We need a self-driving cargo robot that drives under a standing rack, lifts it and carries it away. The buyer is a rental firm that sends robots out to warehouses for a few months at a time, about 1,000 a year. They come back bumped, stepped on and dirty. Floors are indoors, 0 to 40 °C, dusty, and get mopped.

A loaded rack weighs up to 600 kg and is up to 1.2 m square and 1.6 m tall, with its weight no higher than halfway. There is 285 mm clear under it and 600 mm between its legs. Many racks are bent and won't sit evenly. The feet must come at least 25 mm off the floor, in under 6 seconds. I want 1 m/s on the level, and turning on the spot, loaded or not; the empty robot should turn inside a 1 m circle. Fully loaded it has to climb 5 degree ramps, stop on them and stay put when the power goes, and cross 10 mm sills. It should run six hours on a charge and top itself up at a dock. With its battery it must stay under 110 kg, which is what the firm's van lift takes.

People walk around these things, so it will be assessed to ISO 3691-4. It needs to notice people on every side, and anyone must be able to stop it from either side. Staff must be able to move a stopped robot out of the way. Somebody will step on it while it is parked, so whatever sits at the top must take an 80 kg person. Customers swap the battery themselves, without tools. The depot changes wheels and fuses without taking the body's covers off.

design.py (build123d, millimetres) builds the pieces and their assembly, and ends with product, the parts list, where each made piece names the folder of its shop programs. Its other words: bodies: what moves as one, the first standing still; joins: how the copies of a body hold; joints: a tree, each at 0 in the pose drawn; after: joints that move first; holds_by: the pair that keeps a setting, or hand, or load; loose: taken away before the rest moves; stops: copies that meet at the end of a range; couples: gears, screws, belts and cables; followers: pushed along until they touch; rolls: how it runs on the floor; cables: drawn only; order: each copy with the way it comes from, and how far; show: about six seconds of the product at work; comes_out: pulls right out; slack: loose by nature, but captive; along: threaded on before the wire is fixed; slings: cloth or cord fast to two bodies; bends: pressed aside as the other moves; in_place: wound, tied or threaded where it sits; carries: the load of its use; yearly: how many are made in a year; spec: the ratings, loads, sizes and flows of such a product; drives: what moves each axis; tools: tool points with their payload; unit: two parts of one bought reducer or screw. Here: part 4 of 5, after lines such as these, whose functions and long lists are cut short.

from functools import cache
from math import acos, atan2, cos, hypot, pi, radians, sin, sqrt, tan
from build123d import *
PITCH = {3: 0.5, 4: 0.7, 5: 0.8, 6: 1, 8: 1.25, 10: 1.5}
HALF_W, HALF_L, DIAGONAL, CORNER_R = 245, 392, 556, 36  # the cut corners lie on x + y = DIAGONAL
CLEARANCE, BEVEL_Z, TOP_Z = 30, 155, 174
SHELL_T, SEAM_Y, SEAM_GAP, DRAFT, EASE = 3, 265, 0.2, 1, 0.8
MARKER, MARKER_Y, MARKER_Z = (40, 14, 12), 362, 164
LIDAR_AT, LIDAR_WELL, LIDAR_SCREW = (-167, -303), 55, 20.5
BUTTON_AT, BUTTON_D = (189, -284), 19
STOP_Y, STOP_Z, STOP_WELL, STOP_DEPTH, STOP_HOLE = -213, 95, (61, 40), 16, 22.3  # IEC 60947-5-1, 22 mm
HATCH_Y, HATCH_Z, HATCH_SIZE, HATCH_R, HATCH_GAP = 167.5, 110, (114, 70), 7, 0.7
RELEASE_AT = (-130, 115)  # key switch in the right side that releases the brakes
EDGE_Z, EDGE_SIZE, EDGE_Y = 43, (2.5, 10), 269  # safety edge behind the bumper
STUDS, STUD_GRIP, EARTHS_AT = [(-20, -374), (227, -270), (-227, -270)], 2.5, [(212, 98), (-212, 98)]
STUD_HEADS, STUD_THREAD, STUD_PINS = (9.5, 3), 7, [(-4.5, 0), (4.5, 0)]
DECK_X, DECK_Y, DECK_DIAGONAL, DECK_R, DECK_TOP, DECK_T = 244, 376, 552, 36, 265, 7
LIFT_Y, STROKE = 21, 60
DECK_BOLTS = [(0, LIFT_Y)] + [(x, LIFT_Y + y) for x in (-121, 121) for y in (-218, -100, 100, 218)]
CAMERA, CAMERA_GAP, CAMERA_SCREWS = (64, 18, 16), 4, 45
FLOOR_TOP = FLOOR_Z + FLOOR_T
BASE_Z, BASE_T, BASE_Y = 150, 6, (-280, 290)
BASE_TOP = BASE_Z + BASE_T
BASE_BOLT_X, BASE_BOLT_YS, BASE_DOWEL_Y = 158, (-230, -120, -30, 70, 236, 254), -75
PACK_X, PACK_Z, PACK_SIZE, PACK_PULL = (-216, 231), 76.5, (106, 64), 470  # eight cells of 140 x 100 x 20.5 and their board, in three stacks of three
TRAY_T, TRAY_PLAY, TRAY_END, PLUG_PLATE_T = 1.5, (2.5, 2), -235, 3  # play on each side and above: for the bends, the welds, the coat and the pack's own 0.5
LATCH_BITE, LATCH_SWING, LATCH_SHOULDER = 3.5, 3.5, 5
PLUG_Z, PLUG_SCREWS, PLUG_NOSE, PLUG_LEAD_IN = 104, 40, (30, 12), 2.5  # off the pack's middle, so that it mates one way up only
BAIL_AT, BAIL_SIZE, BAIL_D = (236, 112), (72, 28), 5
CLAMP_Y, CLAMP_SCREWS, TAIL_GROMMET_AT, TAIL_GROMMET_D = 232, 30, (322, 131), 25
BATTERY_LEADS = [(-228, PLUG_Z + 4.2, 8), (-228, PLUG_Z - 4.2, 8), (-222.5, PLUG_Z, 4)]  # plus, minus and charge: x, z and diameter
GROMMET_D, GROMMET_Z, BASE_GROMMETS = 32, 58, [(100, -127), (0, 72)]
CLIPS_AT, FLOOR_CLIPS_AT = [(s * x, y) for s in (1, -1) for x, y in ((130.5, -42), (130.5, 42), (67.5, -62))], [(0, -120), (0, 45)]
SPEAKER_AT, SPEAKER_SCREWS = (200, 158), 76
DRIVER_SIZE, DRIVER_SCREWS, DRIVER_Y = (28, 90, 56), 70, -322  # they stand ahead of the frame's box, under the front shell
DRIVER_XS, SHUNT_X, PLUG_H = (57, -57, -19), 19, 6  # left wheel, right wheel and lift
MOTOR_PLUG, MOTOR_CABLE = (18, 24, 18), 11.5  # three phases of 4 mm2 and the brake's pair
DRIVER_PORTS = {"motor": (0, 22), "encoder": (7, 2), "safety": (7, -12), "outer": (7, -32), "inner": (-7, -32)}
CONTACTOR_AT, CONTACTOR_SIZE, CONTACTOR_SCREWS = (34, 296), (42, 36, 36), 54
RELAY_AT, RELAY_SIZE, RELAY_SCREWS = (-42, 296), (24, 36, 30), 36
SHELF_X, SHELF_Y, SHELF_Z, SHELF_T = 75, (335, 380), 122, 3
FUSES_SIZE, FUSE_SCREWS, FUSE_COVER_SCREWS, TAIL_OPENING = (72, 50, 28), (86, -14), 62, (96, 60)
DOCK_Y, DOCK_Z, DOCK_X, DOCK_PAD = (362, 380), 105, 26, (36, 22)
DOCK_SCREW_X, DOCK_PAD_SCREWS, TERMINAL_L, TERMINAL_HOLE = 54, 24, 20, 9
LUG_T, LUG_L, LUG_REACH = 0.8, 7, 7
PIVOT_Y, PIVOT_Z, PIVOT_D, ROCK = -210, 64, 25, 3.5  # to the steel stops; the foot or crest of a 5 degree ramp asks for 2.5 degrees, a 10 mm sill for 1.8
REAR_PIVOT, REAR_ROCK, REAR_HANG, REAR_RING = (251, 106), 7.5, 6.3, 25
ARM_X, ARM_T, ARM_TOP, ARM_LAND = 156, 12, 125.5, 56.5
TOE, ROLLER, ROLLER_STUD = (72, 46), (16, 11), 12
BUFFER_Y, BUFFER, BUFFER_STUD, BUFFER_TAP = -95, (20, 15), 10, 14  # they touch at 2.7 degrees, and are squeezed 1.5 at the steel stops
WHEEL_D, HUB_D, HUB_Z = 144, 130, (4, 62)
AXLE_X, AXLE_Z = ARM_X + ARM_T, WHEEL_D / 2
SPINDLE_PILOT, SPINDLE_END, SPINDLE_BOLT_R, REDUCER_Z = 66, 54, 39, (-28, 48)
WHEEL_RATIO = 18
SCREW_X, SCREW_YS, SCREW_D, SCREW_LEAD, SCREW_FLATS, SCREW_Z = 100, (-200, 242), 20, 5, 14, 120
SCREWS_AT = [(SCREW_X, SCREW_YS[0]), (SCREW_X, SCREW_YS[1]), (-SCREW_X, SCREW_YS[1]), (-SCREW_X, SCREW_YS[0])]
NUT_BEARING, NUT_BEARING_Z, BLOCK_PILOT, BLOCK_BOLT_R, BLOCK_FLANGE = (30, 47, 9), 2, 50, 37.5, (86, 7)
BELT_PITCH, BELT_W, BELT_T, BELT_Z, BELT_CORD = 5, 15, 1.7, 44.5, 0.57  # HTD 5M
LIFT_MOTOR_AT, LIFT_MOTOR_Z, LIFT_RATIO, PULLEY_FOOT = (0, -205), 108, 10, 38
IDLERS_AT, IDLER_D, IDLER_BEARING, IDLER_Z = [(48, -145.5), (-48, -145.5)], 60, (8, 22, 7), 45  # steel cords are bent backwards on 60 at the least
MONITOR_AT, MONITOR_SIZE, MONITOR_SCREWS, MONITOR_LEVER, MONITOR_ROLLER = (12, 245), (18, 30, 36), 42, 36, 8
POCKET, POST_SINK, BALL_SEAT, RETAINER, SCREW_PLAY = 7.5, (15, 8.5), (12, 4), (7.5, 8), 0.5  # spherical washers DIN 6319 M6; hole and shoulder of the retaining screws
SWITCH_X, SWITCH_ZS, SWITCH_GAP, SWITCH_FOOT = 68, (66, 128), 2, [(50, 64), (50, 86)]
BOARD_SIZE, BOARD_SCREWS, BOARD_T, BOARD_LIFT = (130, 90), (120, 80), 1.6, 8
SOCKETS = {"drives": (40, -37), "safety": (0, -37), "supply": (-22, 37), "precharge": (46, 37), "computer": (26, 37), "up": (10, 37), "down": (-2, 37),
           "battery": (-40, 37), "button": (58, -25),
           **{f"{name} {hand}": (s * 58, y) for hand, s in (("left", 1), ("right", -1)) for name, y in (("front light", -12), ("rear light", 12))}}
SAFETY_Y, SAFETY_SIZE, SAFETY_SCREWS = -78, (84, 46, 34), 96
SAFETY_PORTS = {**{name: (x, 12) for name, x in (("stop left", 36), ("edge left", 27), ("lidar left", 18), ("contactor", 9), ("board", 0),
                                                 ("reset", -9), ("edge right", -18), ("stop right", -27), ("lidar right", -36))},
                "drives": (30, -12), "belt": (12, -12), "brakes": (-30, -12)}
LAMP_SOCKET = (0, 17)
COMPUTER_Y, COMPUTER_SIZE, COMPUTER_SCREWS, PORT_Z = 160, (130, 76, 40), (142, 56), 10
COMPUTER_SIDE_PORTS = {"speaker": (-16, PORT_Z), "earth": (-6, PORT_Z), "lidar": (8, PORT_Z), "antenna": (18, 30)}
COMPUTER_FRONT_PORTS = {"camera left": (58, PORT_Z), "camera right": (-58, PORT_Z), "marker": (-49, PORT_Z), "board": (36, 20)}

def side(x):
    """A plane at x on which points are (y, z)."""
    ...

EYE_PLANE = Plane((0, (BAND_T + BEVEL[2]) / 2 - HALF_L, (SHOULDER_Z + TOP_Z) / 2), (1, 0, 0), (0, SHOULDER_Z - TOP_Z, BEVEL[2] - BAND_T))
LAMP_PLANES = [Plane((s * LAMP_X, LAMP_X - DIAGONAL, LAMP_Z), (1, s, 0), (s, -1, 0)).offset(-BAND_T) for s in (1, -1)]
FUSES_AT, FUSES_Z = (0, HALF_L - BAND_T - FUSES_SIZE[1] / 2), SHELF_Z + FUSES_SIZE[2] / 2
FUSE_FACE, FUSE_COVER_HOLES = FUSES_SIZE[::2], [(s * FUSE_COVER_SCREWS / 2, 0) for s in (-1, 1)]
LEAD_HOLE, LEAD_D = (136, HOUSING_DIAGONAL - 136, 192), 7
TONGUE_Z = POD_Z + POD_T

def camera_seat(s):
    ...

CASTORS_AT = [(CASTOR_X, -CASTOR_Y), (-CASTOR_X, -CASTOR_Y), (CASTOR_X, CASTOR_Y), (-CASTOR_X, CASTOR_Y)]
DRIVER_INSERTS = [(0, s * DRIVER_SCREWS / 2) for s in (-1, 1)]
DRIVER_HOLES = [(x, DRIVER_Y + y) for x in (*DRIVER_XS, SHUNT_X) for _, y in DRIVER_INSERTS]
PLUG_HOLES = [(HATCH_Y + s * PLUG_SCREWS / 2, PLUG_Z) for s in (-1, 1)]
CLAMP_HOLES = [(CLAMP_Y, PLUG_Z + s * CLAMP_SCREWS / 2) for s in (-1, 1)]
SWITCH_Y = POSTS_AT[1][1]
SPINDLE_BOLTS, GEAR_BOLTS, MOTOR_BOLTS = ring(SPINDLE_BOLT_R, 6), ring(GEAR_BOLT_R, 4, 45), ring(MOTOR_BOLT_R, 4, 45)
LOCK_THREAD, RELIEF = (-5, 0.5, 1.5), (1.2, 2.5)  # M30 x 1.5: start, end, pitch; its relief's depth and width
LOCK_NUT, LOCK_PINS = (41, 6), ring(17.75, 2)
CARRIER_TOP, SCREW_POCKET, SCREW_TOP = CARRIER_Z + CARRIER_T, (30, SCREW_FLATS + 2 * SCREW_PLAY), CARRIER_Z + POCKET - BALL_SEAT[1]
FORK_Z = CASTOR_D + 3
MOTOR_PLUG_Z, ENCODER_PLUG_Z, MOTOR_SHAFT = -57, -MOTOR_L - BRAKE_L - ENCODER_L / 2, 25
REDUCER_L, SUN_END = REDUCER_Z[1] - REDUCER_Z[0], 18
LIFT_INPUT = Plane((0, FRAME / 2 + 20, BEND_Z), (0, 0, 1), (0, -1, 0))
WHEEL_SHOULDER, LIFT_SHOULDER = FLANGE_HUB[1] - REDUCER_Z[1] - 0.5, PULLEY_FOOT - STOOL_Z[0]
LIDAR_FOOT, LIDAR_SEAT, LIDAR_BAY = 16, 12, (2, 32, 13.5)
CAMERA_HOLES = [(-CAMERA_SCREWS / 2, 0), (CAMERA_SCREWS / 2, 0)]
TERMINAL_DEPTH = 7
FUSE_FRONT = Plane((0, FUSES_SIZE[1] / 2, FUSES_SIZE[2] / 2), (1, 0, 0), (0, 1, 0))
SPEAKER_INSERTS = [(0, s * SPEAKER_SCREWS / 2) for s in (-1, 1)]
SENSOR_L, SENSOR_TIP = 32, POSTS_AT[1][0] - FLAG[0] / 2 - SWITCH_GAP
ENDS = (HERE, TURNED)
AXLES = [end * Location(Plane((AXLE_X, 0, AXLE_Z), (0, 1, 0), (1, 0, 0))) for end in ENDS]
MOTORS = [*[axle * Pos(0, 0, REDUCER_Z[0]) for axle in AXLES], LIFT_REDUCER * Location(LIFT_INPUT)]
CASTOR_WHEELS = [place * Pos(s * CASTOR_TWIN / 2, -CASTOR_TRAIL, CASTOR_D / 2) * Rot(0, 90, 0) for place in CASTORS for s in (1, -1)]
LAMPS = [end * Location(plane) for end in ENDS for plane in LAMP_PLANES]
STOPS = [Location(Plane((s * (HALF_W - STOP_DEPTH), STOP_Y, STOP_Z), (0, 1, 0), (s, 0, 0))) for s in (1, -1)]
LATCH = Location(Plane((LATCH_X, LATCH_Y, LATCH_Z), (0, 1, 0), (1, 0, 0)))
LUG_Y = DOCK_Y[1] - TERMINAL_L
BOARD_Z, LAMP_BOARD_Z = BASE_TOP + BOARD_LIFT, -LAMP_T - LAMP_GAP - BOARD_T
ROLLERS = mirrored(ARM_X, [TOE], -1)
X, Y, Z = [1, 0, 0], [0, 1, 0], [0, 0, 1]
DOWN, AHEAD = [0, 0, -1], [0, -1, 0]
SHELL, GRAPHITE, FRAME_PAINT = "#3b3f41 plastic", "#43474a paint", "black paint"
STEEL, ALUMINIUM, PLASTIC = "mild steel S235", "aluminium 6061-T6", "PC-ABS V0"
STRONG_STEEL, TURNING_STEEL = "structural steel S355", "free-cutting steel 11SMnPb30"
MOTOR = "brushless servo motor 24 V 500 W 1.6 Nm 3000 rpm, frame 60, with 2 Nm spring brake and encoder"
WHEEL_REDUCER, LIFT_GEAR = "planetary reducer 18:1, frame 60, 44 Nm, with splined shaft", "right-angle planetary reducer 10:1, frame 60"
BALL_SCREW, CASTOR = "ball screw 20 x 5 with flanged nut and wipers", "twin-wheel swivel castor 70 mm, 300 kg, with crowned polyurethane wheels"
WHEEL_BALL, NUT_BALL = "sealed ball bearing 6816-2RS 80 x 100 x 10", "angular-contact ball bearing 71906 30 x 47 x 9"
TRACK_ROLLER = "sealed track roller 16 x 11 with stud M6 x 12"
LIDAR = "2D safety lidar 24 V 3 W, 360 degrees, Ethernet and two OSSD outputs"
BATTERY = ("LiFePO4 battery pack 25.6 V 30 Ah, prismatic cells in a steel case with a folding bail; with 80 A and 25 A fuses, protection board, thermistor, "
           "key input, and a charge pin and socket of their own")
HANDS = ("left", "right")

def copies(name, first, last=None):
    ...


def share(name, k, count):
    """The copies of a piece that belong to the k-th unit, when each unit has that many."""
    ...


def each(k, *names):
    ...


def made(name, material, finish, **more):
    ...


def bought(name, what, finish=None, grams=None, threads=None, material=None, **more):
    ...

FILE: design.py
def thread(d, start, end, points=((0, 0),), plane=Plane.XY, male=False, pitch=None):
    return [{"male": male, "d": d, "pitch": pitch or PITCH[d], "from": list(plane.from_local_coords((x, y, start))), "to": list(plane.from_local_coords((x, y, end)))} for x, y in points]


def spacer_threads(d, height):
    return thread(d, 0, 0.5 - BASE_T, male=True) + thread(d, height, 0.2 * height)


def bought_shoulder_screw(name, length):
    return bought(name, f"low-head shoulder screw 6 x {length}, M5", "steel", threads=thread(5, -length - 1, -length - 6, male=True), material="alloy steel 42CrMo4")


def put(names, way=Z, travel=60):
    return {"put": names, "from": list(way), "travel": travel}


def back(way):
    return [-v for v in way]


def group(name, *steps):
    return {"group": name, "steps": list(steps)}


def facing(place):
    return [round(v, 6) for v in Plane(place).z_dir]


def motor_pieces(k):
    return each(k, "Motor stator", "Motor rotor", "Motor brake", "Motor encoder")


def rocker_steps(k):
    """A rocker with its drive and wheel, built on the bench and slid on the pivot shaft."""
    out, hand = facing(AXLES[k - 1]), HANDS[k - 1]
    inner, outer = ([f"Wheel bearing {ring_}-{n}" for ring_ in ("inner", "outer")] for n in (2 * k - 1, 2 * k))
    return [
        group(f"{hand} wheel", {"put": each(k, "Hub")}, {"put": each(k, "Tyre"), "in_place": "poured"},  # injected round the hub
              put(inner, back(out)), put(each(k, "Bearing spacer"), out), put(outer, out), put(each(k, "Lip seal"), back(out))),
        group(f"{hand} rocker", {"put": each(k, "Rocker arm")}, put(each(k, "Rocker boss"), out), put(each(k, "Castor pad"), DOWN),
              put(each(k, "Pivot bush"), back(out)), put(each(k + 4, "Pivot bush"), out), put([f"Buffer-{2 * k - 1}"], DOWN, 15), put([f"Buffer-{2 * k}"], Z, 15),
              put(each(k, "Roller stud", "Roller ring"), back(out), 20), put(each(k, "Spindle"), out), put(share("Spindle screw", k, 6), back(out), 40),
              put(each(k, "Wheel reducer case", "Wheel reducer input", "Wheel reducer output"), back(out), 120), put(share("Reducer screw", k, 4), out, 30),
              put(motor_pieces(k), back(out)), put(share("Motor screw", k, 4), back(out), 130),
              put([f"@{hand} wheel"], out, 90), put(each(k, "Wheel circlip"), out, 40),
              put(each(k, "Drive flange"), out, 40), put(share("Flange screw", k, 6), out, 30),
              put(each(k, "Wheel cover"), out, 30), put(share("Cover screw", k, 6), out, 30)),
        put([f"@{hand} rocker"], out, 260), put(each(k, "Pivot washer"), out, 80), put(each(k, "Pivot screw"), out, 80)]


def rear_rocker_steps(k):
    """A rear rocker comes in from behind and is slid on its shaft; then its leaf is pushed in under the battery tray, over the roller."""
    out, name = facing(AXLES[k - 1]), f"{HANDS[k - 1]} rear rocker"
    return [group(name, {"put": each(k, "Rear rocker arm")}, put(each(k + 2, "Rocker boss"), out), put(each(k + 2, "Castor pad"), DOWN),
                  put(each(k + 2, "Pivot bush"), back(out)), put(each(k + 6, "Pivot bush"), out)),
            {"put": [f"@{name}"], "path": [[47 * v for v in out], [0, 200, 0]]}, put(each(k + 2, "Pivot washer"), out, 25), put(each(k + 2, "Pivot screw"), out, 25),
            put(each(k, "Rocker leaf"), Y, 360), put(share("Leaf screw", k, 2), DOWN, 40)]


def nut_unit_steps(k):
    first, second = ([f"Nut bearing {ring_}-{n}" for ring_ in ("inner", "outer")] for n in (2 * k - 1, 2 * k))
    return [group(f"nut unit {k}", {"put": each(k, "Bearing block")}, put(first), put(second), put(each(k, "Block circlip")), put(each(k, "Nut pulley")),
                  put(each(k, "Lock nut"), DOWN, 20), put(each(k, "Ball nut", "Ball screw"), Z, 120), put(share("Nut screw", k, 6), Z, 40)),
            put([f"@nut unit {k}"], Z, 120), put(share("Block screw", k, 4), Z, 100)]

def idler_steps(k):
    first, second = ([f"Idler bearing {ring_}-{n}" for ring_ in ("inner", "outer")] for n in (2 * k, 2 * k - 1))
    return [group(f"idler {k}", {"put": each(k, "Idler")}, put(first, DOWN, 30), put(second, DOWN, 30), put(each(k, "Idler screw"), Z, 90), put(each(k, "Idler post"), DOWN, 80)),
            put(each(k, "Tension block"), Z, 30), put(share("Tension block screw", k, 2), Z, 30),
            put([f"@idler {k}"], Z, 90), put(each(k, "Idler washer"), DOWN, 20), put(each(k, "Idler nut"), DOWN, 20)]


def end_steps(k):
    """An end shell with its band, lights, window, button and safety edge; their leads are plugged while the sides are open."""
    end, out, band_name = ENDS[k - 1], [0, 2 * k - 3, 0], ("Front band-1", "Rear band-1")[k - 1]
    lamps, eye = [], facing(end * Location(EYE_PLANE))
    for n in (2 * k - 1, 2 * k):
        inward = back(facing(LAMPS[n - 1]))
        lamps += [put(each(n, "Diffuser"), inward, 30), put(each(n, "Light board"), inward, 30), put(share("Light screw", n, 2), inward, 20)]
    return [group(f"end {k}", {"put": each(k, "End shell")}, put([band_name], out, 140), *lamps, put(each(k, "Bevel window"), eye, 20),
                  put(each(k, "Marker sensor"), back(out), 30), put(each(k, "Push button"), Z, 40), put(each(k, "Button nut"), DOWN, 30), put(each(k, "Safety edge"), out, 140)),
            put([f"@end {k}"], out, 180), put(share("Skirt screw", k, 2), out, 20)]


def side_steps(k):
    out, shell = facing(STOPS[k - 1]), f"{HANDS[k - 1].capitalize()} shell-1"
    release = [put(["Release switch-1"], out), put(["Button nut-3"], back(out), 30)] if k == 2 else []
    return [group(f"side {k}", {"put": [shell]}, put(each(k, "Stop button"), out), put(each(k, "Stop block"), back(out), 30), *release),
            put([f"@side {k}"], out, 140), put(share("Skirt screw", k + 2, 2), out, 20)]


def lead(d, colour, *points, start="frame"):
    """A cable along straight runs between the points, with bends of 3.3 diameters' radius; its first bend moves with the body named."""
    points = [Vector(p) for p in points]
    ways = [(b - a).normalized() for a, b in zip(points, points[1:])]
    through = [(start, points[0], ways[0])]
    for corner, a, b in zip(points[1:], ways, ways[1:]):
        reach = 3.3 * d * tan(acos(min(a.dot(b), 1)) / 2)
        body = start if len(through) == 1 else "frame"
        through += [(body, corner - a * reach, a), (body, corner + b * reach, b)]
    through.append(("frame", points[-1], ways[-1]))
    return {"d": d, "finish": f"{colour} rubber", "through": [[body, [round(v, 2) for v in p], [round(v, 4) for v in way]] for body, p, way in through]}


OVER_BOARD, UNDER_LEDGE, OVER_TONGUE = BOARD_Z + 24, BASE_TOP + 4, TONGUE_Z + 8.5
SAFETY_TOP, DRIVER_TOP = BASE_TOP + SAFETY_SIZE[2] + PLUG_H, FLOOR_TOP + DRIVER_SIZE[2] + PLUG_H
OVER_SAFETY, UNDER_SHELL, TERMINAL_Y = SAFETY_TOP + 16, BASE_TOP + PORT_Z, DRIVER_Y + DRIVER_SIZE[1] / 2 + TERMINAL_DEPTH
PLUG_SIDE, PLUG_TOP = HATCH_Y + PLUG_SCREWS / 2 + 7, PLUG_Z + 12
LEFT_DRIVER, RIGHT_DRIVER, LIFT_DRIVER = DRIVER_XS
MOTOR_LANE, FUSES_BACK = FLOOR_TOP + DRIVER_SIZE[2] + MOTOR_PLUG[2] / 2, FUSES_AT[1] - FUSES_SIZE[1] / 2
CONTACTOR_TOP, RELAY_TOP = FLOOR_TOP + CONTACTOR_SIZE[2], FLOOR_TOP + RELAY_SIZE[2]
LANES = {"button": (124, 183), "lidar": (124, 183), "stop": (128.3, 194), "light": (132.8, LAMP_PLANES[0].from_local_coords((*LAMP_SOCKET, LAMP_BOARD_Z)).X), "edge": (137, 214)}


def from_socket(name, height=OVER_BOARD):
    return [(*SOCKETS[name], BOARD_Z + BOARD_T), (*SOCKETS[name], height)]


def from_safety(name, height=OVER_SAFETY):
    x, y = SAFETY_PORTS[name]
    return [(x, SAFETY_Y + y, SAFETY_TOP), (x, SAFETY_Y + y, height)]


def from_computer(name, s=0):
    """The plug on the computer's left (1) or right (-1) side, or on its front."""
    if s:
        y, z = COMPUTER_SIDE_PORTS[name]
        return s * (COMPUTER_SIZE[0] / 2 + PLUG_H), COMPUTER_Y + y, BASE_TOP + z
    x, z = COMPUTER_FRONT_PORTS[name]
    return x, COMPUTER_Y - COMPUTER_SIZE[1] / 2 - PLUG_H, BASE_TOP + z


def to_driver(at, port, height):
    """Down on a plug of the driver that stands at that x; the right-hand plugs are the left-hand ones mirrored."""
    x, y = DRIVER_PORTS[port]
    place = at + (x if at > 0 else -x), DRIVER_Y + y
    return [(*place, height), (*place, DRIVER_TOP)]


def lane(name, s, y, way):
    """From y through a clip, forward (-1) or back (1) to beyond the wheel, and out under the side shell's lip."""
    inner, outer = LANES[name]
    turn = way * (222 - inner)
    return [(s * inner, y, UNDER_LEDGE), (s * inner, turn, UNDER_LEDGE), (s * outer, turn + way * 22, UNDER_LEDGE)]


def board_lane(socket, name, s, way):
    y = SOCKETS[socket][1]
    return [*from_socket(socket), (s * 90, y, OVER_BOARD), *lane(name, s, y, way)]


def safety_lane(port, name, s, y, way):
    return [*from_safety(port), (s * 80, y, OVER_SAFETY), *lane(name, s, y, way)]


def forward(port, x):
    """From the computer along the base, through a clip at x, and past the idler under the belt."""
    start, s = from_computer(port), 1 if x > 0 else -1
    return [start, (start[0], 102, UNDER_SHELL), (x, 80, UNDER_LEDGE), (x, -80, UNDER_LEDGE), (x, -118, 174), (x - s * 9, -178, 174), (x - s * 9, -236, 174)]


def drive_supply(s):
    """Plus (1) from the contactor, or minus (-1) from the fuse block's bar, under both pivot shafts to the drivers, and linked from each to the next."""
    colour, z = ("red", 82) if s > 0 else ("black", 72)
    x, low, high, row = s * 4.2, FLOOR_TOP + 5.25, GROMMET_Z - 6, sorted([*DRIVER_XS, SHUNT_X])
    source = [(20, CONTACTOR_AT[1] - CONTACTOR_SIZE[1] / 2, high), (20, 267, high), (x, 246, high)] if s > 0 else [(x, FUSES_BACK, FUSES_Z), (x, 308, FUSES_Z), (x, 272, high)]
    trunk = [*source, (x, 92, high), (x, 62, low), (x, -210, low), (x, -235, high), (x, -246, high), (s * 11, -264, high), (s * 11, TERMINAL_Y, high)]
    links = [[(a + 2.5, TERMINAL_Y, z), (a + 2.5, TERMINAL_Y + 17, z), (b - 2.5, TERMINAL_Y + 17, z), (b - 2.5, TERMINAL_Y, z)] for a, b in zip(row, row[1:])]
    return [lead(8, colour, *trunk), *[lead(4.9, colour, *link) for link in links]]


def battery_lead(k, colour, y, z):
    """From the pack's plug through the clamp, and at y and z through the right wall's grommet to the fuse block."""
    x, low, d = BATTERY_LEADS[k]
    return lead(d, colour, (x, PLUG_SIDE, low), (x, y - 62, low), (x + 42, y, z), (x + 116, y, z), (x + 156, y + 38, z + 6), (-FUSES_SIZE[0] / 2, y + 38, z + 6))


def motor_lead(driver, *points, start="frame"):
    """By those points to the motor plug of the driver that stands at that x."""
    end = driver, DRIVER_Y + DRIVER_PORTS["motor"][1] + MOTOR_PLUG[1] / 2, MOTOR_LANE
    return lead(MOTOR_CABLE, "orange", *points, end, start=start)


def dock_lead(s, colour):
    """From a contact's lug round the shelf's edge to the fuse block."""
    x, low, turn = s * DOCK_X, DOCK_Z + LUG_REACH, SHELF_Y[0] - 17
    return lead(4, colour, (x, LUG_Y - LUG_L, low), (x, turn, low), (x, turn, low + 27), (x, FUSES_BACK, low + 27))


def over_computer(port, x, height, top):
    """From the safety controller over board and computer, and down behind the lift's base on a unit's top."""
    return lead(4, "yellow", *from_safety(port, height), (x, 40, height), (x, 222, 212), (x, 230, 164), (x, 308, 164), (x, 308, top))


def side_leads(s):
    """The cables of the left (1) or right (-1) side."""
    hand, motor_x, driver = HANDS[s < 0], AXLE_X + REDUCER_Z[0], DRIVER_XS[s < 0]
    lamp = LAMP_PLANES[0].from_local_coords((*LAMP_SOCKET, LAMP_BOARD_Z))
    camera = camera_seat(s).from_local_coords((s * CAMERA[0] / 2, 0, CAMERA[2] / 2))
    earth, encoder, diagonal = EARTHS_AT[s < 0], s * (motor_x + ENCODER_PLUG_Z), Vector(s, s, 0)
    button, lead_in = (s * BUTTON_AT[0], s * BUTTON_AT[1]), Vector(s * LEAD_HOLE[0], s * LEAD_HOLE[1], LEAD_HOLE[2])
    to_button = board_lane("button", "button", s, -1) if s > 0 else safety_lane("reset", "button", s, 25, 1)
    to_lidar = [] if s > 0 else [(-100, 168, UNDER_SHELL), (-126, 130, 183), (-126, -100, 183), (-130, -136, UNDER_SHELL)]
    to_antenna = [(140, 178, UNDER_SHELL)] if s > 0 else [(-132, 178, 174), (-132, 110, 174), (-138, 60, UNDER_LEDGE + 4), (-138, -60, UNDER_LEDGE + 4), (-133, -130, 174)]
    loop = 168 if s > 0 else -136

    def in_bay(x):
        y = -LIDAR_AT[1] - 13
        depth = (13 - LIDAR_AT[0] - x - LIDAR_BAY[0] * sqrt(2)) / 2
        return [(s * x, s * y, UNDER_SHELL), (s * (x + depth), s * (y + depth), UNDER_SHELL)]

    return [
        motor_lead(driver, (s * (motor_x + MOTOR_PLUG_Z), -11, 109), (s * (motor_x + MOTOR_PLUG_Z), -22, 109), (s * 68, -70, 112), (driver, -190, MOTOR_LANE), start=f"{hand} rocker"),
        lead(4, "green", (encoder, 0, 104), (encoder, 0, 132), (s * 62, -60, 140), (s * 65, -176, 136), (s * 65, -225, 114), *to_driver(driver, "encoder", 114), start=f"{hand} rocker"),
        lead(4, "yellow", *safety_lane(f"stop {hand}", "stop", s, -18.5, -1), (s * 194, STOP_Y, UNDER_LEDGE), (s * 194, STOP_Y, STOP_Z + 15)),
        *[lead(3, "black", *board_lane(f"{end} light {hand}", "light", s, way), (s * lamp.X, way * 280, UNDER_LEDGE), (s * lamp.X, way * 310, lamp.Z), (s * lamp.X, -way * lamp.Y, lamp.Z))
          for end, way in (("front", -1), ("rear", 1))],
        lead(3, "grey", *to_button, (s * 183, -s * 235, UNDER_LEDGE), (button[0], -s * 258, 138), (*button, 138), (*button, TOP_Z - 24)),
        lead(2.5, "yellow", *safety_lane(f"edge {hand}", "edge", s, -s * 5, -s), (s * 214, -s * 250, UNDER_LEDGE), (s * 235, -s * EDGE_Y, 145), (s * 235, -s * EDGE_Y, EDGE_Z),
             (s * HALF_W, -s * EDGE_Y, EDGE_Z)),
        lead(3, "grey", from_computer("speaker", s), (s * 100, 144, UNDER_SHELL), (s * 186, 94, UNDER_SHELL), (s * 186, 94, 48), (s * 186, SPEAKER_AT[1] - SPEAKER_SCREWS / 2 - 7, 48)),
        lead(2.5, "green", from_computer("earth", s), (s * 100, 154, UNDER_SHELL), (*earth, UNDER_SHELL), (*earth, FLOOR_TOP + 6)),
        # A lidar's two leads lie in a loop, so that it can be plugged above its well
        lead(5, "blue", from_computer("lidar", s), *to_lidar, (s * 210, loop, UNDER_SHELL), (s * 210, s * 222, UNDER_SHELL), (s * 157, s * 222, UNDER_SHELL), *in_bay(157)),
        lead(3, "yellow", *safety_lane(f"lidar {hand}", "lidar", s, s * 25, s), (s * 183, s * 205, UNDER_LEDGE), (s * 151, s * 205, UNDER_SHELL), *in_bay(151)),
        lead(3.5, "black", *forward(f"camera {hand}", s * 72), (s * 53, -252, OVER_TONGUE), (s * 53, -296, OVER_TONGUE), (camera.X, -345, OVER_TONGUE), tuple(camera)),
        # An antenna's lead lies low, outside the bearing block and below the turning pulley; the long one goes through both side clips
        lead(2, "black", from_computer("antenna", s), *to_antenna, (s * 140, s * 246, UNDER_SHELL), tuple(lead_in - diagonal * 5.5), tuple(lead_in + diagonal * 1.15)),
    ]


WELL_WALLS = each(1, "Well wall", "Right well wall")
STUD_THREADS = thread(5, -STUD_GRIP - 1.5, -STUD_GRIP - STUD_THREAD, male=True)
BASE_CLIPS, FLOOR_CLIPS = copies("Cable clip", 1, len(CLIPS_AT)), copies("Cable clip", len(CLIPS_AT) + 1, len(CLIPS_AT + FLOOR_CLIPS_AT))

product = {
    "name": "Underride lifting cargo robot, 600 kg",
    "yearly": 1000,
    "pieces": {
        **made("Floor", STEEL, FRAME_PAINT), **made("Left wall", STEEL, FRAME_PAINT), **made("Right wall", STEEL, FRAME_PAINT),
        **made("Bulkhead", STEEL, FRAME_PAINT), **made("Well wall", STEEL, FRAME_PAINT), **made("Rear shelf", STEEL, FRAME_PAINT),
        **made("Battery tray", STEEL, FRAME_PAINT), **made("Plug plate", STEEL, FRAME_PAINT), **made("Latch bar", STEEL, FRAME_PAINT),
        **made("Battery latch", "stainless steel 304", "stainless steel"),
        **made("Bumper stud", TURNING_STEEL, "zinc steel", threads=STUD_THREADS), **made("Bumper screw", TURNING_STEEL, "zinc steel", threads=STUD_THREADS),
        **made("Pivot shaft", "hardened shaft steel", "steel"), **made("Keeper", STEEL, "zinc steel"),
        **made("Rocker arm", STEEL, "dark grey paint"), **made("Rocker boss", STEEL, "dark grey paint"), **made("Castor pad", STEEL, "dark grey paint"),
        **made("Spindle", "steel C45", "blackened steel"), **made("Hub", ALUMINIUM, "aluminium"), **made("Tyre", "TPU", "#232425 plastic"),
        **made("Bearing spacer", STEEL, "blackened steel"), **made("Drive flange", "steel C45", "blackened steel"), **made("Wheel cover", PLASTIC, SHELL),
        **made("Lift base", STRONG_STEEL, "zinc steel"), **made("Bearing block", ALUMINIUM, "aluminium"), **made("Nut pulley", "aluminium 7075-T6", "aluminium"),
        **made("Motor stool", ALUMINIUM, "aluminium"), **made("Motor pulley", "aluminium 7075-T6", "aluminium"), **made("Idler", ALUMINIUM, "aluminium"),
        **made("Idler post", TURNING_STEEL, "zinc steel"), **made("Guide post", "bearing steel 100Cr6", "steel"), **made("Stop collar", TURNING_STEEL, "zinc steel"),
        **made("Lock nut", "steel C45", "blackened steel", threads=thread(NUT_BEARING[0], 0, LOCK_NUT[1], pitch=LOCK_THREAD[2])),
        **made("Carrier", ALUMINIUM, "aluminium"), **made("Switch bracket", STEEL, "zinc steel"), **made("Tension block", STEEL, "zinc steel"),
        **made("Control board", "FR4", "green plastic"), **made("Light board", "FR4", "white plastic"),
        **made("Dock insulator", "phenolic laminate", "#5a3a22 plastic"), **made("Dock contact", "copper", "nickel"),
        **made("End shell", PLASTIC, SHELL), **made("Left shell", PLASTIC, SHELL), **made("Right shell", PLASTIC, SHELL), **made("Hatch", PLASTIC, SHELL),
        **made("Front band", "PC", "#0b0b0c plastic"), **made("Rear band", "PC", "#0b0b0c plastic"), **made("Diffuser", "PC", "#b8f4f4 plastic"),
        **made("Bevel window", "acrylic", "#060607 plastic"), **made("Pod window", "acrylic", "#060607 plastic"), **made("Bumper", "rubber EPDM", "#333637 plastic"),
        **made("Housing half", STEEL, GRAPHITE), **made("Rear panel", STEEL, GRAPHITE), **made("Pod bracket", STEEL, GRAPHITE),
        **made("Antenna cover", PLASTIC, SHELL), **made("Pod", PLASTIC, SHELL), **made("Pod lid", PLASTIC, SHELL),
        **made("Bellows seat", "aluminium 5052-H32", FRAME_PAINT), **made("Deck", STRONG_STEEL, GRAPHITE), **made("Deck rim", STEEL, GRAPHITE), **made("Deck rib", STEEL, GRAPHITE),
        **made("Right well wall", STEEL, FRAME_PAINT), **made("Well sill", STEEL, FRAME_PAINT), **made("Stop lug", STEEL, FRAME_PAINT), **made("Fuse cover", "PC", "#0b0b0c plastic"),
        **made("Rear rocker arm", STRONG_STEEL, "dark grey paint"), **made("Rocker leaf", "spring steel", "blackened steel"),
        **made("Pod beam", STRONG_STEEL, "zinc steel"), **made("Pod post", ALUMINIUM, "aluminium"),
        **made("Lid plate", STRONG_STEEL, "zinc steel"), **made("Lid block", ALUMINIUM, "aluminium"),

        **bought("Motor stator", MOTOR, "black paint", 980), **bought("Motor rotor", MOTOR, "steel", 430),
        **bought("Motor brake", MOTOR, "zinc steel", 380), **bought("Motor encoder", MOTOR, "black plastic", 50),
        **bought("Wheel reducer case", WHEEL_REDUCER, "aluminium", 720, thread(5, 0, -10, GEAR_BOLTS) + thread(4, -REDUCER_L, 8 - REDUCER_L, MOTOR_BOLTS)),
        **bought("Wheel reducer input", WHEEL_REDUCER, "steel", 90), **bought("Wheel reducer output", WHEEL_REDUCER, "steel", 260),
        **bought("Lift reducer case", LIFT_GEAR, "aluminium", 1200, thread(5, 0, -10, GEAR_BOLTS) + thread(4, 0, 8, MOTOR_BOLTS, LIFT_INPUT)),
        **bought("Lift reducer input", LIFT_GEAR, "steel", 90), **bought("Lift reducer output", LIFT_GEAR, "steel", 450, thread(6, LIFT_SHOULDER + 20, LIFT_SHOULDER + 6)),
        **bought("Ball screw", BALL_SCREW, "steel", 288, thread(5, SCREW_TOP, SCREW_TOP - 12)), **bought("Ball nut", BALL_SCREW, "steel", 320),
        **bought("Belt", "toothed belt HTD 1870-5M-15, with steel cords", "black rubber", 100, material="rubber"),
        **bought("Wheel bearing inner", WHEEL_BALL, "steel", 60), **bought("Wheel bearing outer", WHEEL_BALL, "steel", 90),
        **bought("Nut bearing inner", NUT_BALL, "steel", 18), **bought("Nut bearing outer", NUT_BALL, "steel", 30),
        **bought("Idler bearing inner", "BEARING 608"), **bought("Idler bearing outer", "BEARING 608"),
        **bought("Linear bush", "flanged linear ball bush LMK20UU", "steel", 180),
        **bought("Pivot bush", "flanged plain bush 25 x 28 x 20, PTFE on bronze", "bronze", 25, material="phosphor bronze"),
        **bought("Lip seal", "radial shaft seal 90 x 110 x 8", "black rubber", 30, material="rubber NBR"),
        **bought("Wheel circlip", "circlip DIN 471 80 x 2.5", "blackened steel", material="spring steel", flexible=True),
        **bought("Block circlip", "circlip DIN 472 47 x 1.75", "blackened steel", material="spring steel", flexible=True),
        **bought("Cone seat", "conical seat DIN 6319 D 7.1", "blackened steel", material="case-hardening steel 16MnCr5"),
        **bought("Spherical washer", "spherical washer DIN 6319 C 6.4", "blackened steel", material="case-hardening steel 16MnCr5"),
        **bought_shoulder_screw("Retaining screw", RETAINER[1]), **bought_shoulder_screw("Latch screw", LATCH_SHOULDER),
        **bought("Pulley key", "parallel key DIN 6885 A 5 x 5 x 14", "steel", material="steel C45"),
        **bought("Buffer", "rubber buffer 20 x 15 with stud M6 x 10", "black rubber", 12, thread(6, 0, -BUFFER_STUD, male=True), "rubber NR"),
        **bought("Roller stud", TRACK_ROLLER, "steel", 9, thread(6, 0, -ROLLER_STUD, male=True)), **bought("Roller ring", TRACK_ROLLER, "steel", 10),
        **bought("Castor plate", CASTOR, "zinc steel", 480), **bought("Castor fork", CASTOR, "blackened steel", 400), **bought("Castor wheel", CASTOR, "#2a2c2d plastic", 190),
        **bought("Bellows", "folding bellows of coated fabric, 25 to 88 high", "black fabric", 260, material="fabric"),
        **bought("Magnet tape", "self-adhesive flexible magnet strip 8 x 1.5", "black plastic", 100),
        **bought("Battery", BATTERY, "#2b4a73 paint", 6970), **bought("Battery bail", BATTERY, "stainless steel", 30),
        **bought("Battery plug", "blind-mate battery connector 75 A, floating, with lead-in, and charge, key and CAN pins", "black plastic", 60, thread(4, 0, 10, PLUG_HOLES, side(TRAY_END))),
        **bought("Lead clamp", "cable clamp for two leads of 8 and one of 4, with M4 inserts", "black plastic", 12, thread(4, 0, 10, CLAMP_HOLES, side(TRAY_END))),
        **bought("Servo driver", "servo driver 24 V 30 A, 60 A peak, CAN, with logic and brake supplies, two-channel safe torque off, brake output and brake release input", "black paint", 280,
                 thread(4, 0, 10, DRIVER_INSERTS)),
        **bought("Shunt regulator", "shunt regulator with brake resistor, 30 V 60 A, 600 W for 20 s", "aluminium", 340, thread(4, 0, 10, DRIVER_INSERTS)),
        **bought("Safety controller", "safety controller 24 V 3 W, PL d, with two-channel inputs, 8k2 edge inputs, monitored reset, four safe outputs and CAN", "#e0b400 plastic", 220),
        **bought("Release switch", "key switch 19 mm, three positions with spring return, 24 V 3 A", "nickel", 30, thread(BUTTON_D, 0, -24, male=True, pitch=1)),
        **bought("Contactor", "DC contactor 100 A with mirror contact, coil 24 V 3 W", "black plastic", 170),
        **bought("Brake relay", "force-guided safety relay 24 V 6 A, two contacts in series and a mirror contact, coil 0.5 W", "#e0b400 plastic", 50),
        **bought("Belt monitor", "position switch 24 V 1 A with sprung roller lever and two contacts", "black plastic", 45),
        **bought("Fuse block", "fuse block with 60 A, 20 A, 10 A and 5 A blade fuses and a minus bar", "grey plastic", 150, thread(3, 0, -8, FUSE_COVER_HOLES, FUSE_FRONT)),
        **bought("Computer", "fanless navigation computer 24 V 25 W with radio, inertial sensor and audio amplifier", "aluminium", 620),
        **bought("Lidar", LIDAR, "aluminium", 170), **bought("Lidar cap", LIDAR, "black plastic", 6),
        **bought("Depth camera", "depth camera 5 V 2 W, USB", "black paint", 40, thread(3, 0, 6, CAMERA_HOLES)),
        **bought("Marker sensor", "camera module 5 V 1 W, USB, with adhesive pad", "black plastic", 10),
        **bought("Antenna", "self-adhesive on-metal antenna (PIFA) 2.4 and 5 GHz", "black plastic", 5),
        **bought("Speaker", "boxed speaker 10 W 8 ohm", "black plastic", 90, thread(3, 0, 10, SPEAKER_INSERTS)),
        **bought("Safety edge", "pressure-sensitive tape switch with 8k2 end resistor, self-adhesive", "yellow rubber", 30, material="rubber EPDM"),
        **bought("Stop button", "emergency stop head, 22 mm", "#d62c28 plastic", 25, thread(22, -2, -16, male=True, pitch=1)),
        **bought("Stop block", "contact block with nut, two NC contacts 24 V 3 A", "black plastic", 30, thread(22, -SHELL_T, -18, pitch=1)),
        **bought("Push button", "flush push button 19 mm, 24 V 2 A", "blackened steel", 18, thread(BUTTON_D, 0, -24, male=True, pitch=1)),
        **bought("Button nut", "panel nut M19 x 1", "nickel", 4, thread(BUTTON_D, 0, 3, pitch=1)),
        **bought("Lift switch", "inductive switch M8, NPN, range 4 mm, 24 V 0.2 W", "nickel", 12, thread(8, 0, -SENSOR_L, male=True, pitch=1)),
        **bought("Bulkhead grommet", "cable grommet 32 for 4 mm plate", "black rubber", material="rubber EPDM"),
        **bought("Base grommet", "cable grommet 32 for 6 mm plate", "black rubber", material="rubber EPDM"),
        **bought("Tail grommet", "cable grommet 25 for 4 mm plate", "black rubber", material="rubber EPDM"),
        **bought("Dock terminal", "hexagon spacer M4 x 20, male and female", "brass", threads=spacer_threads(4, TERMINAL_L), material="brass C360"),
        **bought("Dock lug", "right-angle ring lug M4 for 4 mm2", "tin", material="copper"),
        **bought("Idler washer", "large washer ISO 7093 M8", "zinc steel", material=STEEL),
        **bought("Pulley washer", "heavy washer DIN 7349 M6", "zinc steel", material=STEEL),
        **bought("Lead grommet", "cable grommet 7 for 2 mm plate", "black rubber", material="rubber EPDM"),
        **bought("Shell spacer", "hexagon spacer M4 x 15, male and female", "brass", threads=spacer_threads(4, TOP_Z - SHELL_T - BASE_TOP), material="brass C360"),
        **bought("Board spacer", "hexagon spacer M3 x 8, male and female", "brass", threads=spacer_threads(3, BOARD_LIFT), material="brass C360"),
        **bought("Pivot washer", "large washer ISO 7093 M10", "zinc steel", material=STEEL),
        **bought("Cable clip", "self-adhesive cable clip, 18 x 8 inside", "black plastic", material="PA6"),
        # Lock nuts, studs and the screws of wheels, rockers, castors and lift go in with medium threadlocker
        **{name: {"bought": size} for name, size in {
            "Keeper screw": "ISO4762 M4x8", "Pivot screw": "ISO4762 M10x20", "Spindle screw": "ISO4762 M6x20", "Reducer screw": "ISO4762 M5x14",
            "Motor screw": "ISO4762 M4x14", "Flange screw": "ISO10642 M5x16", "Castor screw": "ISO4762 M8x14", "Base dowel": "ISO2338 6x10",
            "Base screw": "ISO4762 M6x16", "Block screw": "ISO4762 M5x12", "Nut screw": "ISO4762 M6x20", "Stool screw": "ISO4762 M5x12",
            "Pulley screw": "ISO4762 M6x14", "Idler screw": "ISO4762 M8x80", "Idler nut": "ISO7040 M8",
            "Bush screw": "ISO4762 M5x14", "Post screw": "ISO4762 M8x40", "Carrier screw": "ISO4762 M8x20", "Switch nut": "ISO4035 M8x1",
            "Floor screw": "ISO10642 M4x10", "Unit screw": "ISO4762 M4x8", "Board screw": "ISO7380 M3x6", "Rear lid screw": "ISO7380 M3x6",
            "Speaker screw": "ISO10642 M3x10", "Contact screw": "ISO4762 M4x25", "Insulator screw": "ISO4762 M4x16", "Plug screw": "ISO7380 M4x10",
            "Tension block screw": "ISO4762 M5x20", "Draw screw": "ISO4762 M5x25", "Bracket screw": "ISO4762 M5x10", "Terminal screw": "ISO4762 M4x8",
            "Light screw": "TAPPING 2.2x6.5", "Magnet": "MAGNET 4x10", "Leaf screw": "ISO4762 M6x16", "Pod post screw": "ISO4762 M6x20", "Beam screw": "ISO10642 M4x10", "Plate screw": "ISO10642 M5x30",
            "Skirt screw": "ISO10642 M3x6", "Ledge screw": "ISO7380 M4x12", "Camera screw": "ISO7380 M3x8",
            "Pod screw": "ISO10642 M3x6", "Seat screw": "ISO7380 M4x6", "Earth screw": "ISO4762 M6x12",
            "Clinch nut": "CLINCH M5", "Stud nut": "CLINCH M5", "Base nut": "CLINCH M6", "Earth nut": "CLINCH M6", "Seat nut": "CLINCH M4"}.items()},
        **{name: {"bought": size, "finish": "blackened steel"} for name, size in {
            "Cover screw": "ISO4762 M3x6", "Lidar screw": "ISO4762 M3x16", "Panel screw": "ISO7380 M5x8", "Lid screw": "TAPPING 2.9x9.5", "Deck screw": "ISO10642 M6x16",
            "Fuse cover screw": "ISO7380 M3x8"}.items()},
    },
    "bodies": {
        "frame": ["Floor-1"],
        # The bellows folds between deck and frame, and is counted with the deck
        "deck": ["Deck-1", "Carrier-1", "Bellows-1", "Magnet tape-1", *copies("Deck rim", 1, 2), *copies("Deck rib", 1, 2), *copies("Deck screw", 1, len(DECK_BOLTS)),
                 *[copy for k in range(1, 5) for copy in each(k, "Ball screw", "Guide post", "Stop collar", "Post screw", "Carrier screw", "Cone seat", "Spherical washer", "Retaining screw")]],
        **{f"{hand} rocker": [*each(k, "Rocker arm", "Rocker boss", "Castor pad", "Pivot bush", "Spindle", "Wheel reducer case", "Motor stator", "Motor brake", "Motor encoder",
                                    "Bearing spacer", "Wheel circlip", "Castor plate", "Roller stud"), f"Pivot bush-{k + 4}", *share("Spindle screw", k, 6), *share("Reducer screw", k, 4),
                              *share("Motor screw", k, 4), *share("Wheel bearing inner", k, 2), *share("Castor screw", k, 4), *share("Buffer", k, 2)] for k, hand in enumerate(HANDS, 1)},
        **{f"{hand} rear rocker": [*each(k, "Rear rocker arm", "Rocker leaf"), *each(k + 2, "Rocker boss", "Castor pad", "Pivot bush", "Castor plate"), f"Pivot bush-{k + 6}",
                                   *share("Leaf screw", k, 2), *share("Castor screw", k + 2, 4)] for k, hand in enumerate(HANDS, 1)},
        **{f"{hand} roller": each(k, "Roller ring") for k, hand in enumerate(HANDS, 1)},
        **{f"{hand} wheel": [*each(k, "Hub", "Tyre", "Lip seal", "Drive flange", "Wheel cover", "Wheel reducer output"), *share("Wheel bearing outer", k, 2),
                             *share("Flange screw", k, 6), *share("Cover screw", k, 6)] for k, hand in enumerate(HANDS, 1)},
        **{f"{hand} rotor": each(k, "Motor rotor", "Wheel reducer input") for k, hand in enumerate(HANDS, 1)},
        **{f"swivel {k}": each(k, "Castor fork") for k in range(1, 5)},
        # A castor's twin wheels turn each by itself, so that it swivels under load without scrubbing
        **{f"castor {k}": each(k, "Castor wheel") for k in range(1, 9)},
        **{f"nut {k}": [*each(k, "Nut pulley", "Ball nut", "Lock nut"), *share("Nut screw", k, 6), *share("Nut bearing inner", k, 2)] for k in range(1, 5)},
        **{f"idler {k}": [f"Idler-{k}", *share("Idler bearing outer", k, 2)] for k in (1, 2)},
        "motor pulley": ["Motor pulley-1", "Lift reducer output-1", "Pulley key-1", "Pulley washer-1", "Pulley screw-1"],
        "lift rotor": ["Motor rotor-3", "Lift reducer input-1"],
        "hatch": ["Hatch-1", *copies("Magnet", 1, 4)], "latch": ["Battery latch-1"], "battery": ["Battery-1"], "bail": ["Battery bail-1"],
    },
    "joins": [
        # MIG fillet welds
        *[["Floor-1", plate, "weld"] for plate in ("Left wall-1", "Right wall-1", *copies("Bulkhead", 1, 3), *WELL_WALLS, *copies("Stop lug", 1, 2), "Rear shelf-1")],
        *[[plate, f"Well sill-{k}", "weld"] for k in (1, 2) for plate in ("Floor-1", WELL_WALLS[k - 1])],
        *[[wall, plate, "weld"] for k, wall in enumerate(("Left wall-1", "Right wall-1"), 1) for plate in (*copies("Bulkhead", 1, 3), WELL_WALLS[k - 1], f"Stop lug-{k}", "Battery tray-1")],
        *[[arm, copy, "weld"] for k, arm in enumerate(copies("Rocker arm", 1, 2) + copies("Rear rocker arm", 1, 2), 1) for copy in each(k, "Rocker boss", "Castor pad")],
        *[["Deck-1", copy, "weld"] for k in (1, 2) for copy in each(k, "Deck rim", "Deck rib")], *[["Battery tray-1", plate, "weld"] for plate in ("Plug plate-1", "Latch bar-1")],
        # MIG butt weld, dressed flush
        ["Deck rim-1", "Deck rim-2", "weld"],
        # Press fits
        *[[f"Rocker boss-{k}", f"Pivot bush-{n}", "press"] for k in range(1, 5) for n in (k, k + 4)],
        *[[f"Hub-{k}", copy, "press"] for k in (1, 2) for copy in (*share("Wheel bearing outer", k, 2), f"Lip seal-{k}")],
        *[[f"Housing half-{k}", copy, "press"] for k in (1, 2) for copy in share("Clinch nut", k, 2) + share("Seat nut", k, 3)],
        *[[wall, copy, "press"] for k, wall in enumerate(("Left wall-1", "Right wall-1"), 1) for copy in share("Base nut", k, len(BASE_BOLT_YS))],
        *[["Floor-1", copy, "press"] for copy in copies("Stud nut", 1, 6) + copies("Earth nut", 1, 2)],
        *[["Lift base-1", copy, "press"] for copy in copies("Base dowel", 1, 2)],
        # Moulded on
        *[[f"Hub-{k}", f"Tyre-{k}", "overmould"] for k in (1, 2)],
        # Retaining compound, and epoxy
        *[[f"Idler-{k}", copy, "glue"] for k in (1, 2) for copy in share("Idler bearing outer", k, 2)],
        *[["Hatch-1", copy, "glue"] for copy in copies("Magnet", 1, 4)],
        # Adhesive tape
        *[[f"End shell-{k}", copy, "glue"] for k, name in enumerate(("Front band-1", "Rear band-1"), 1) for copy in (name, *each(k, "Bevel window", "Marker sensor", "Safety edge"))],
        *[[name, copy, "glue"] for k, name in enumerate(("Front band-1", "Rear band-1"), 1) for copy in share("Diffuser", k, 2)],
        *[[f"Housing half-{3 - k}", copy, "glue"] for k in (1, 2) for copy in each(k, "Antenna", "Antenna cover")],
        *[["Pod-1", f"Pod window-{k}", "glue"] for k in (1, 2)],
        *[["Lift base-1", copy, "glue"] for copy in BASE_CLIPS], *[["Floor-1", copy, "glue"] for copy in FLOOR_CLIPS],
        ["Bellows seat-1", "Bellows-1", "glue"], ["Magnet tape-1", "Bellows-1", "glue"],
        # The deck lifts off the bellows for service
        ["Deck-1", "Magnet tape-1", "magnet"],
    ],
    "slings": [["Bellows-1", "deck", "frame"]],

    "joints": [
        {"name": "lift", "type": "slide", "on": "frame", "moves": "deck", "at": [0, LIFT_Y, BASE_TOP], "axis": Z, "range": [0, STROKE]},
        *[{"name": f"{hand} rocker", "type": "hinge", "on": "frame", "moves": f"{hand} rocker", "at": [s * ARM_X, PIVOT_Y, PIVOT_Z], "axis": X, "range": [-ROCK, ROCK], "holds_by": "load"}
          for hand, s in zip(HANDS, (1, -1))],
        *[{"name": f"{hand} rear rocker", "type": "hinge", "on": "frame", "moves": f"{hand} rear rocker", "at": [s * ARM_X, *REAR_PIVOT], "axis": X, "range": [-REAR_HANG, REAR_ROCK], "holds_by": "load"}
          for hand, s in zip(HANDS, (1, -1))],
        *[{"name": f"{hand} roller", "type": "hinge", "on": f"{hand} rocker", "moves": f"{hand} roller", "at": list(place.position), "axis": X} for hand, place in zip(HANDS, ROLLERS)],
        *[{"name": f"{hand} {name}", "type": "hinge", "on": f"{hand} rocker", "moves": f"{hand} {name}", "at": [s * x, 0, AXLE_Z], "axis": X}
          for hand, s in zip(HANDS, (1, -1)) for name, x in (("wheel", AXLE_X + sum(HUB_Z) / 2), ("rotor", AXLE_X + REDUCER_Z[0]))],
        *[{"name": f"swivel {k}", "type": "hinge", "on": f"{HANDS[k - 1]} rocker" if k < 3 else f"{HANDS[k - 3]} rear rocker", "moves": f"swivel {k}", "at": [x, y, FORK_Z], "axis": Z}
          for k, (x, y) in enumerate(CASTORS_AT, 1)],
        *[{"name": f"castor {k}", "type": "hinge", "on": f"swivel {(k + 1) // 2}", "moves": f"castor {k}", "at": list(place.position), "axis": X} for k, place in enumerate(CASTOR_WHEELS, 1)],
        *[{"name": name, "type": "hinge", "on": "frame", "moves": name, "at": [*at, BASE_TOP + BELT_Z], "axis": Z}
          for name, at in (*[(f"nut {k}", at) for k, at in enumerate(SCREWS_AT, 1)], *[(f"idler {k}", at) for k, at in enumerate(IDLERS_AT, 1)], ("motor pulley", LIFT_MOTOR_AT))],
        {"name": "lift rotor", "type": "hinge", "on": "frame", "moves": "lift rotor", "at": list(MOTORS[2].position), "axis": Y},
        {"name": "latch", "type": "hinge", "on": "frame", "moves": "latch", "at": list(LATCH.position), "axis": X, "range": [0, LATCH_SWING], "holds_by": "hand"},
        {"name": "battery", "type": "slide", "on": "frame", "moves": "battery", "at": [0, HATCH_Y, PACK_Z], "axis": X, "range": [0, PACK_PULL], "comes_out": True, "after": {"latch": LATCH_SWING}},
        {"name": "bail", "type": "hinge", "on": "battery", "moves": "bail", "at": [BAIL_AT[0], HATCH_Y, BAIL_AT[1]], "axis": AHEAD, "slack": True},
        # The hatch has no guide: it sticks by its magnets and is taken away by hand
        {"name": "hatch", "type": "slide", "on": "battery", "moves": "hatch", "at": [HALF_W, HATCH_Y, HATCH_Z], "axis": X, "range": [0, 60], "loose": True},
    ],
    "stops": [
        {"joint": "lift", "at": 0, "between": ["Guide post-1", "Linear bush-1"]}, {"joint": "lift", "at": STROKE, "between": ["Stop collar-1", "Lift base-1"]},
        *[{"joint": f"{hand} rocker", "at": -ROCK, "between": each(k, "Rocker arm", "Stop lug")} for k, hand in enumerate(HANDS, 1)],
        *[{"joint": f"{hand} rocker", "at": ROCK, "between": [f"Rocker arm-{k}", f"{hand.capitalize()} wall-1"]} for k, hand in enumerate(HANDS, 1)],
        *[{"joint": f"{hand} rear rocker", "at": -REAR_HANG, "between": [f"Rocker leaf-{k}", "Battery tray-1"]} for k, hand in enumerate(HANDS, 1)],
        *[{"joint": f"{hand} rear rocker", "at": REAR_ROCK, "between": [f"Castor pad-{k + 2}", f"{hand.capitalize()} wall-1"]} for k, hand in enumerate(HANDS, 1)],
        *[{"joint": "latch", "at": at, "between": ["Battery latch-1", "Latch screw-2"]} for at in (0, LATCH_SWING)],
        {"joint": "hatch", "at": 0, "between": ["Hatch-1", "Battery-1"]}, {"joint": "battery", "at": 0, "between": ["Battery-1", "Battery plug-1"]},
    ],
    # The floor lifts each rear castor until the leaf bears on the roller
    "followers": [{"joint": f"{hand} rear rocker", "between": each(k, "Rocker leaf", "Roller ring"), "toward": 1} for k, hand in enumerate(HANDS, 1)],
    "bends": [pair for k, hand in enumerate(HANDS, 1) for pair in ([f"Buffer-{2 * k - 1}", "Floor-1"], [f"Buffer-{2 * k}", f"{hand.capitalize()} wall-1"])],
    "couples": [
        *[{"follows": f"{hand} rotor", "drive": f"{hand} wheel", "ratio": WHEEL_RATIO, "between": each(k, "Wheel reducer input", "Wheel reducer output"), "unit": True} for k, hand in enumerate(HANDS, 1)],
        *[{"follows": f"nut {k}", "drive": "lift", "ratio": -360 / SCREW_LEAD, "between": each(k, "Ball nut", "Ball screw"), "unit": True} for k in range(1, 5)],
        *[{"follows": f"nut {k}", "drive": "nut 1", "between": [f"Nut pulley-{k}", "Nut pulley-1"], "belt": "Belt-1"} for k in (2, 3, 4)],
        {"follows": "motor pulley", "drive": "nut 1", "between": ["Motor pulley-1", "Nut pulley-1"], "belt": "Belt-1"},
        # The idlers run on the belt's back and so turn the other way
        *[{"follows": f"idler {k}", "drive": "nut 1", "between": [f"Idler-{k}", "Nut pulley-1"], "belt": "Belt-1", "crossed": True} for k in (1, 2)],
        {"follows": "lift rotor", "drive": "motor pulley", "ratio": LIFT_RATIO, "between": ["Lift reducer input-1", "Lift reducer output-1"], "unit": True},
    ],
    # 600 kg on 5 degrees ask 26.5 Nm of each wheel to climb and 22 to stand; its brake gives 36. The drivers limit the wheels' peak to what the reducers bear, and their
    # braking to the brakes' 36 Nm, under which a tall rack stays level. The lift's peak puts 333 N on the belt, whose 12 teeth on the motor pulley bear 400
    "drives": [
        *[{"joint": f"{hand} wheel", "by": each(k, "Motor stator", "Motor rotor"), "rated": 27, "peak": 44, "speed": 955, "brake": True} for k, hand in enumerate(HANDS, 1)],
        {"joint": "lift", "by": each(3, "Motor stator", "Motor rotor"), "rated": 9000, "peak": 12000, "speed": 12.5, "brake": True},
    ],
    "tools": [{"on": "Deck-1", "at": [0, LIFT_Y, DECK_TOP], "payload_kg": 600}],
    "carries": [{"on": ["Deck-1"], "newtons": 5900}],
    "rolls": {"along": AHEAD, "wheels": [*[[f"{hand} wheel", f"Tyre-{k}"] for k, hand in enumerate(HANDS, 1)], *[[f"castor {k}", f"Castor wheel-{k}"] for k in range(1, 9)]]},
    # Rails. Battery, 25.6 V, fused in the pack: plug, 60 A fuse and contactor by 10 mm2 to the shunt regulator and the three servo drivers (30 A, 60 A peak), linked by 6 mm2;
    #   black returns by the minus bar. The control board precharges this rail through 20 ohm before the contactor closes; the shunt regulator holds it under 30 V in braking.
    #   Dock, 29.2 V 15 A: contacts, 20 A fuse, the pack's charge pin, which is dead without a charger.
    #   Logic, 25.6 V: 10 A fuse, control board, which makes 3.3 V (0.1 A) and feeds the computer (1.2 A) and the safety controller (0.3 A).
    #   Drivers' logic and brakes, 25.6 V 1.5 A: 5 A fuse, ahead of the contactor, by the white cable. Its brake core runs through the brake relay's contacts, so that
    #   each brake is fed through two switches in series: the relay and its driver's output.
    # Each motor and its brake: orange cable from its driver, 3 x 4 mm2 (25 A rated, 40 A peak) and 2 x 0.75 mm2.
    #   Each encoder: green cable to its driver. CAN: violet. The violet links between the drivers carry all their signals on.
    # Safety controller, by the yellow cables. In: both contacts of each stop button, each safety edge with its end resistor, both outputs of each lidar, the contactor's
    #   and the brake relay's mirror contacts, both contacts of the belt monitor, the rear (reset) button and the control board's heartbeat.
    #   Out: both channels of safe torque off, the contactor's coil and the brake relay's coil.
    #   A stop button, an edge, the belt monitor, a broken lead or a lost heartbeat has the drivers brake, and then cuts the drives and the brakes' supply until reset
    #   (stop category 1); a lidar's field only brakes the robot. On a slope the speed is held to 0.5 m/s.
    # Release switch: with the drives cut, and only while its key is held, it feeds the wheels' brakes from the logic core one way and the lift's the other,
    #   where the shorted motor lets the rack sink slowly.
    # The front button switches the pack on and off by its key input. Lift switches: inputs of the control board. Lights: its four outputs.
    # Lidars (blue, Ethernet with 24 V), depth cameras and marker sensors (USB), speakers and antennas: ports of the computer, whose case is bonded to the earth screws.
    # All but the battery's, the dock's, the drivers' supply and the bonds are sheathed cables with both leads inside.
    "cables": [
        *[battery_lead(k, colour, TAIL_GROMMET_AT[0] + y, TAIL_GROMMET_AT[1] + z) for k, (colour, y, z) in enumerate((("red", 2, 4.2), ("black", 2, -4.2), ("red", -4, 0)))],
        lead(4, "violet", *from_socket("battery"), (-84, 100, 190), (-104, 116, 170), (-122, 134, UNDER_LEDGE), (-160, 142, UNDER_LEDGE), (-178, 146, UNDER_SHELL),
             (-226, 146, UNDER_SHELL), (-226, 146, PLUG_TOP)),
        lead(8, "red", (18, FUSES_BACK, FUSES_Z), (18, CONTACTOR_AT[1], FUSES_Z), (18, CONTACTOR_AT[1], CONTACTOR_TOP)),
        dock_lead(-1, "red"), dock_lead(1, "black"), *drive_supply(1), *drive_supply(-1),
        lead(4, "white", (-33, FUSES_BACK, 128), (-33, RELAY_AT[1], 128), (-33, RELAY_AT[1], RELAY_TOP)),
        lead(4, "white", (-36, RELAY_AT[1] - RELAY_SIZE[1] / 2, 62), (-36, 264, 62), (0, 240, 62), (0, 92, 62), (0, 62, 48.7), (0, -218, 48.7), (0, -236, 62), (0, -247, 62),
             (LIFT_DRIVER, -262, 62), (LIFT_DRIVER, TERMINAL_Y, 62)),
        lead(3, "white", (24 - HALF_W, *RELEASE_AT), (-180, *RELEASE_AT), (-180, -170, 140), (-180, -258, 140), (-96, -258, 140), (-74, -305, 120), *to_driver(RIGHT_DRIVER, "safety", 112)),
        motor_lead(LIFT_DRIVER, (-37, -107, LIFT_MOTOR_Z), (-37, -246, LIFT_MOTOR_Z), (LIFT_DRIVER, -274, MOTOR_LANE)),
        lead(4, "green", (-32, -34, LIFT_MOTOR_Z), (-48, -34, LIFT_MOTOR_Z), (-48, -90, 120), (-48, -250, 120), (-32, -296, 116), *to_driver(LIFT_DRIVER, "encoder", 114)),
        lead(4, "violet", *from_socket("drives"), (60, -52, OVER_BOARD), (60, -106, OVER_BOARD), (96, -130, OVER_BOARD), (96, -130, 104), (92, -248, 104), (80, -300, 116),
             *to_driver(LEFT_DRIVER, "outer", 116)),
        lead(4, "yellow", *from_safety("drives"), (104, -124, OVER_SAFETY), (104, -124, 94), (84, -200, 96), (84, -248, 104), (73, -300, 114), *to_driver(LEFT_DRIVER, "safety", 114)),
        *[lead(4.5, "violet", *to_driver(LIFT_DRIVER, port, 114)[::-1], *to_driver(at, port, 114)) for at, port in ((LEFT_DRIVER, "inner"), (RIGHT_DRIVER, "outer"))],
        lead(4, "violet", *from_socket("safety", OVER_SAFETY), *from_safety("board")[::-1]),
        lead(5, "red", *from_socket("supply", 204), (-18, 224, 204), (-18, 232, 163), (-18, 300, 163), (-18, 322, 143), (-18, FUSES_BACK, 143)),
        lead(3, "red", *from_socket("precharge", 202), (46, 220, 202), (46, 226, 162), (46, 302, 162), (46, 302, CONTACTOR_TOP)),
        over_computer("contactor", 52, 220, CONTACTOR_TOP), over_computer("brakes", -50, 222, RELAY_TOP),
        lead(3, "yellow", *from_safety("belt", 227), (MONITOR_AT[0], MONITOR_AT[1] - 9, 227), (MONITOR_AT[0], MONITOR_AT[1] - 9, BASE_TOP + MONITOR_SIZE[2])),
        lead(5, "grey", *from_socket("computer"), (36, 90, 178), from_computer("board")),
        *[lead(3, "black", *from_socket(name), (x, SWITCH_Y, OVER_BOARD), (x, SWITCH_Y, z), (SENSOR_TIP - SENSOR_L, SWITCH_Y, z)) for name, x, z in zip(("down", "up"), (-4, 5), SWITCH_ZS)],
        lead(3, "black", *forward("marker", -68), (-59, -262, MARKER_Z), (-59, -285, MARKER_Z), (0, -335, MARKER_Z), (0, MARKER[2] - MARKER_Y, MARKER_Z)),
        lead(3, "black", (0, COMPUTER_Y + COMPUTER_SIZE[1] / 2 + PLUG_H, UNDER_SHELL), (0, 300, UNDER_SHELL), (0, MARKER_Y - MARKER[2], MARKER_Z)),
        *side_leads(1), *side_leads(-1),
    ],
    "order": [
        {"put": ["Floor-1"]}, put(copies("Stud nut", 1, 6), Z, 10), put(copies("Earth nut", 1, 2), DOWN, 10),
        *[group(f"{hand} wall", {"put": [f"{hand.capitalize()} wall-1"]}, put(share("Base nut", k, len(BASE_BOLT_YS)), DOWN, 10)) for k, hand in enumerate(HANDS, 1)],
        put(["@left wall", "@right wall"]), put(copies("Bulkhead", 1, 3), Z, 130), put(WELL_WALLS[:1], X, 120), put(WELL_WALLS[1:], back(X), 120),
        put(copies("Well sill", 1, 2), AHEAD, 20), put(["Stop lug-1"], X, 120), put(["Stop lug-2"], back(X), 120),
        put(["Rear shelf-1"]), put(["Battery tray-1"], Z, 90), put(["Plug plate-1"], back(X), 20), put(["Latch bar-1"], Z, 20),
        put(copies("Earth screw", 1, 2), Z, 130), put(copies("Bulkhead grommet", 1, 3), AHEAD, 15), put(["Tail grommet-1"], X, 15), put(FLOOR_CLIPS, Z, 130),
        put(copies("Pivot shaft", 1, 2), X, 450), put(copies("Keeper", 1, 2), Z, 90), put(copies("Keeper screw", 1, 4), back(X), 20),
        *rocker_steps(1), *rocker_steps(2), *rear_rocker_steps(1), *rear_rocker_steps(2),
        *[put([*each(k, "Castor plate", "Castor fork"), *share("Castor wheel", k, 2)], DOWN, 100) for k in range(1, 5)], put(copies("Castor screw", 1, 16), DOWN, 100),
        group("switches", {"put": ["Switch bracket-1"]}, put(copies("Lift switch", 1, 2), X, 40), put(copies("Switch nut", 1, 2), back(X), 30), put(copies("Switch nut", 3, 4), X, 30)),
        put([*copies("Servo driver", 1, 3), "Shunt regulator-1"], Z, 130), put(copies("Floor screw", 1, len(DRIVER_HOLES)), DOWN, 20),
        put(["Speaker-1"], X, 80), put(["Speaker-2"], back(X), 80), put(copies("Speaker screw", 1, 4), DOWN, 20),
        put(["Battery plug-1"], X, 480), put(["Lead clamp-1"], Y, 30), put(copies("Plug screw", 1, 4), back(X), 20),
        group("dock", {"put": ["Dock insulator-1"]}, put(copies("Dock contact", 1, 2), Y, 20), put(copies("Contact screw", 1, 4), AHEAD, 30),
              *[put(copies(name, 1, 2), AHEAD, 30) for name in ("Dock terminal", "Dock lug", "Terminal screw")]),
        put(["@dock"], Y), put(copies("Insulator screw", 1, 2)), put(["Contactor-1", "Brake relay-1", "Fuse block-1"], Z, 130), put(copies("Unit screw", 1, 6), Z, 130),
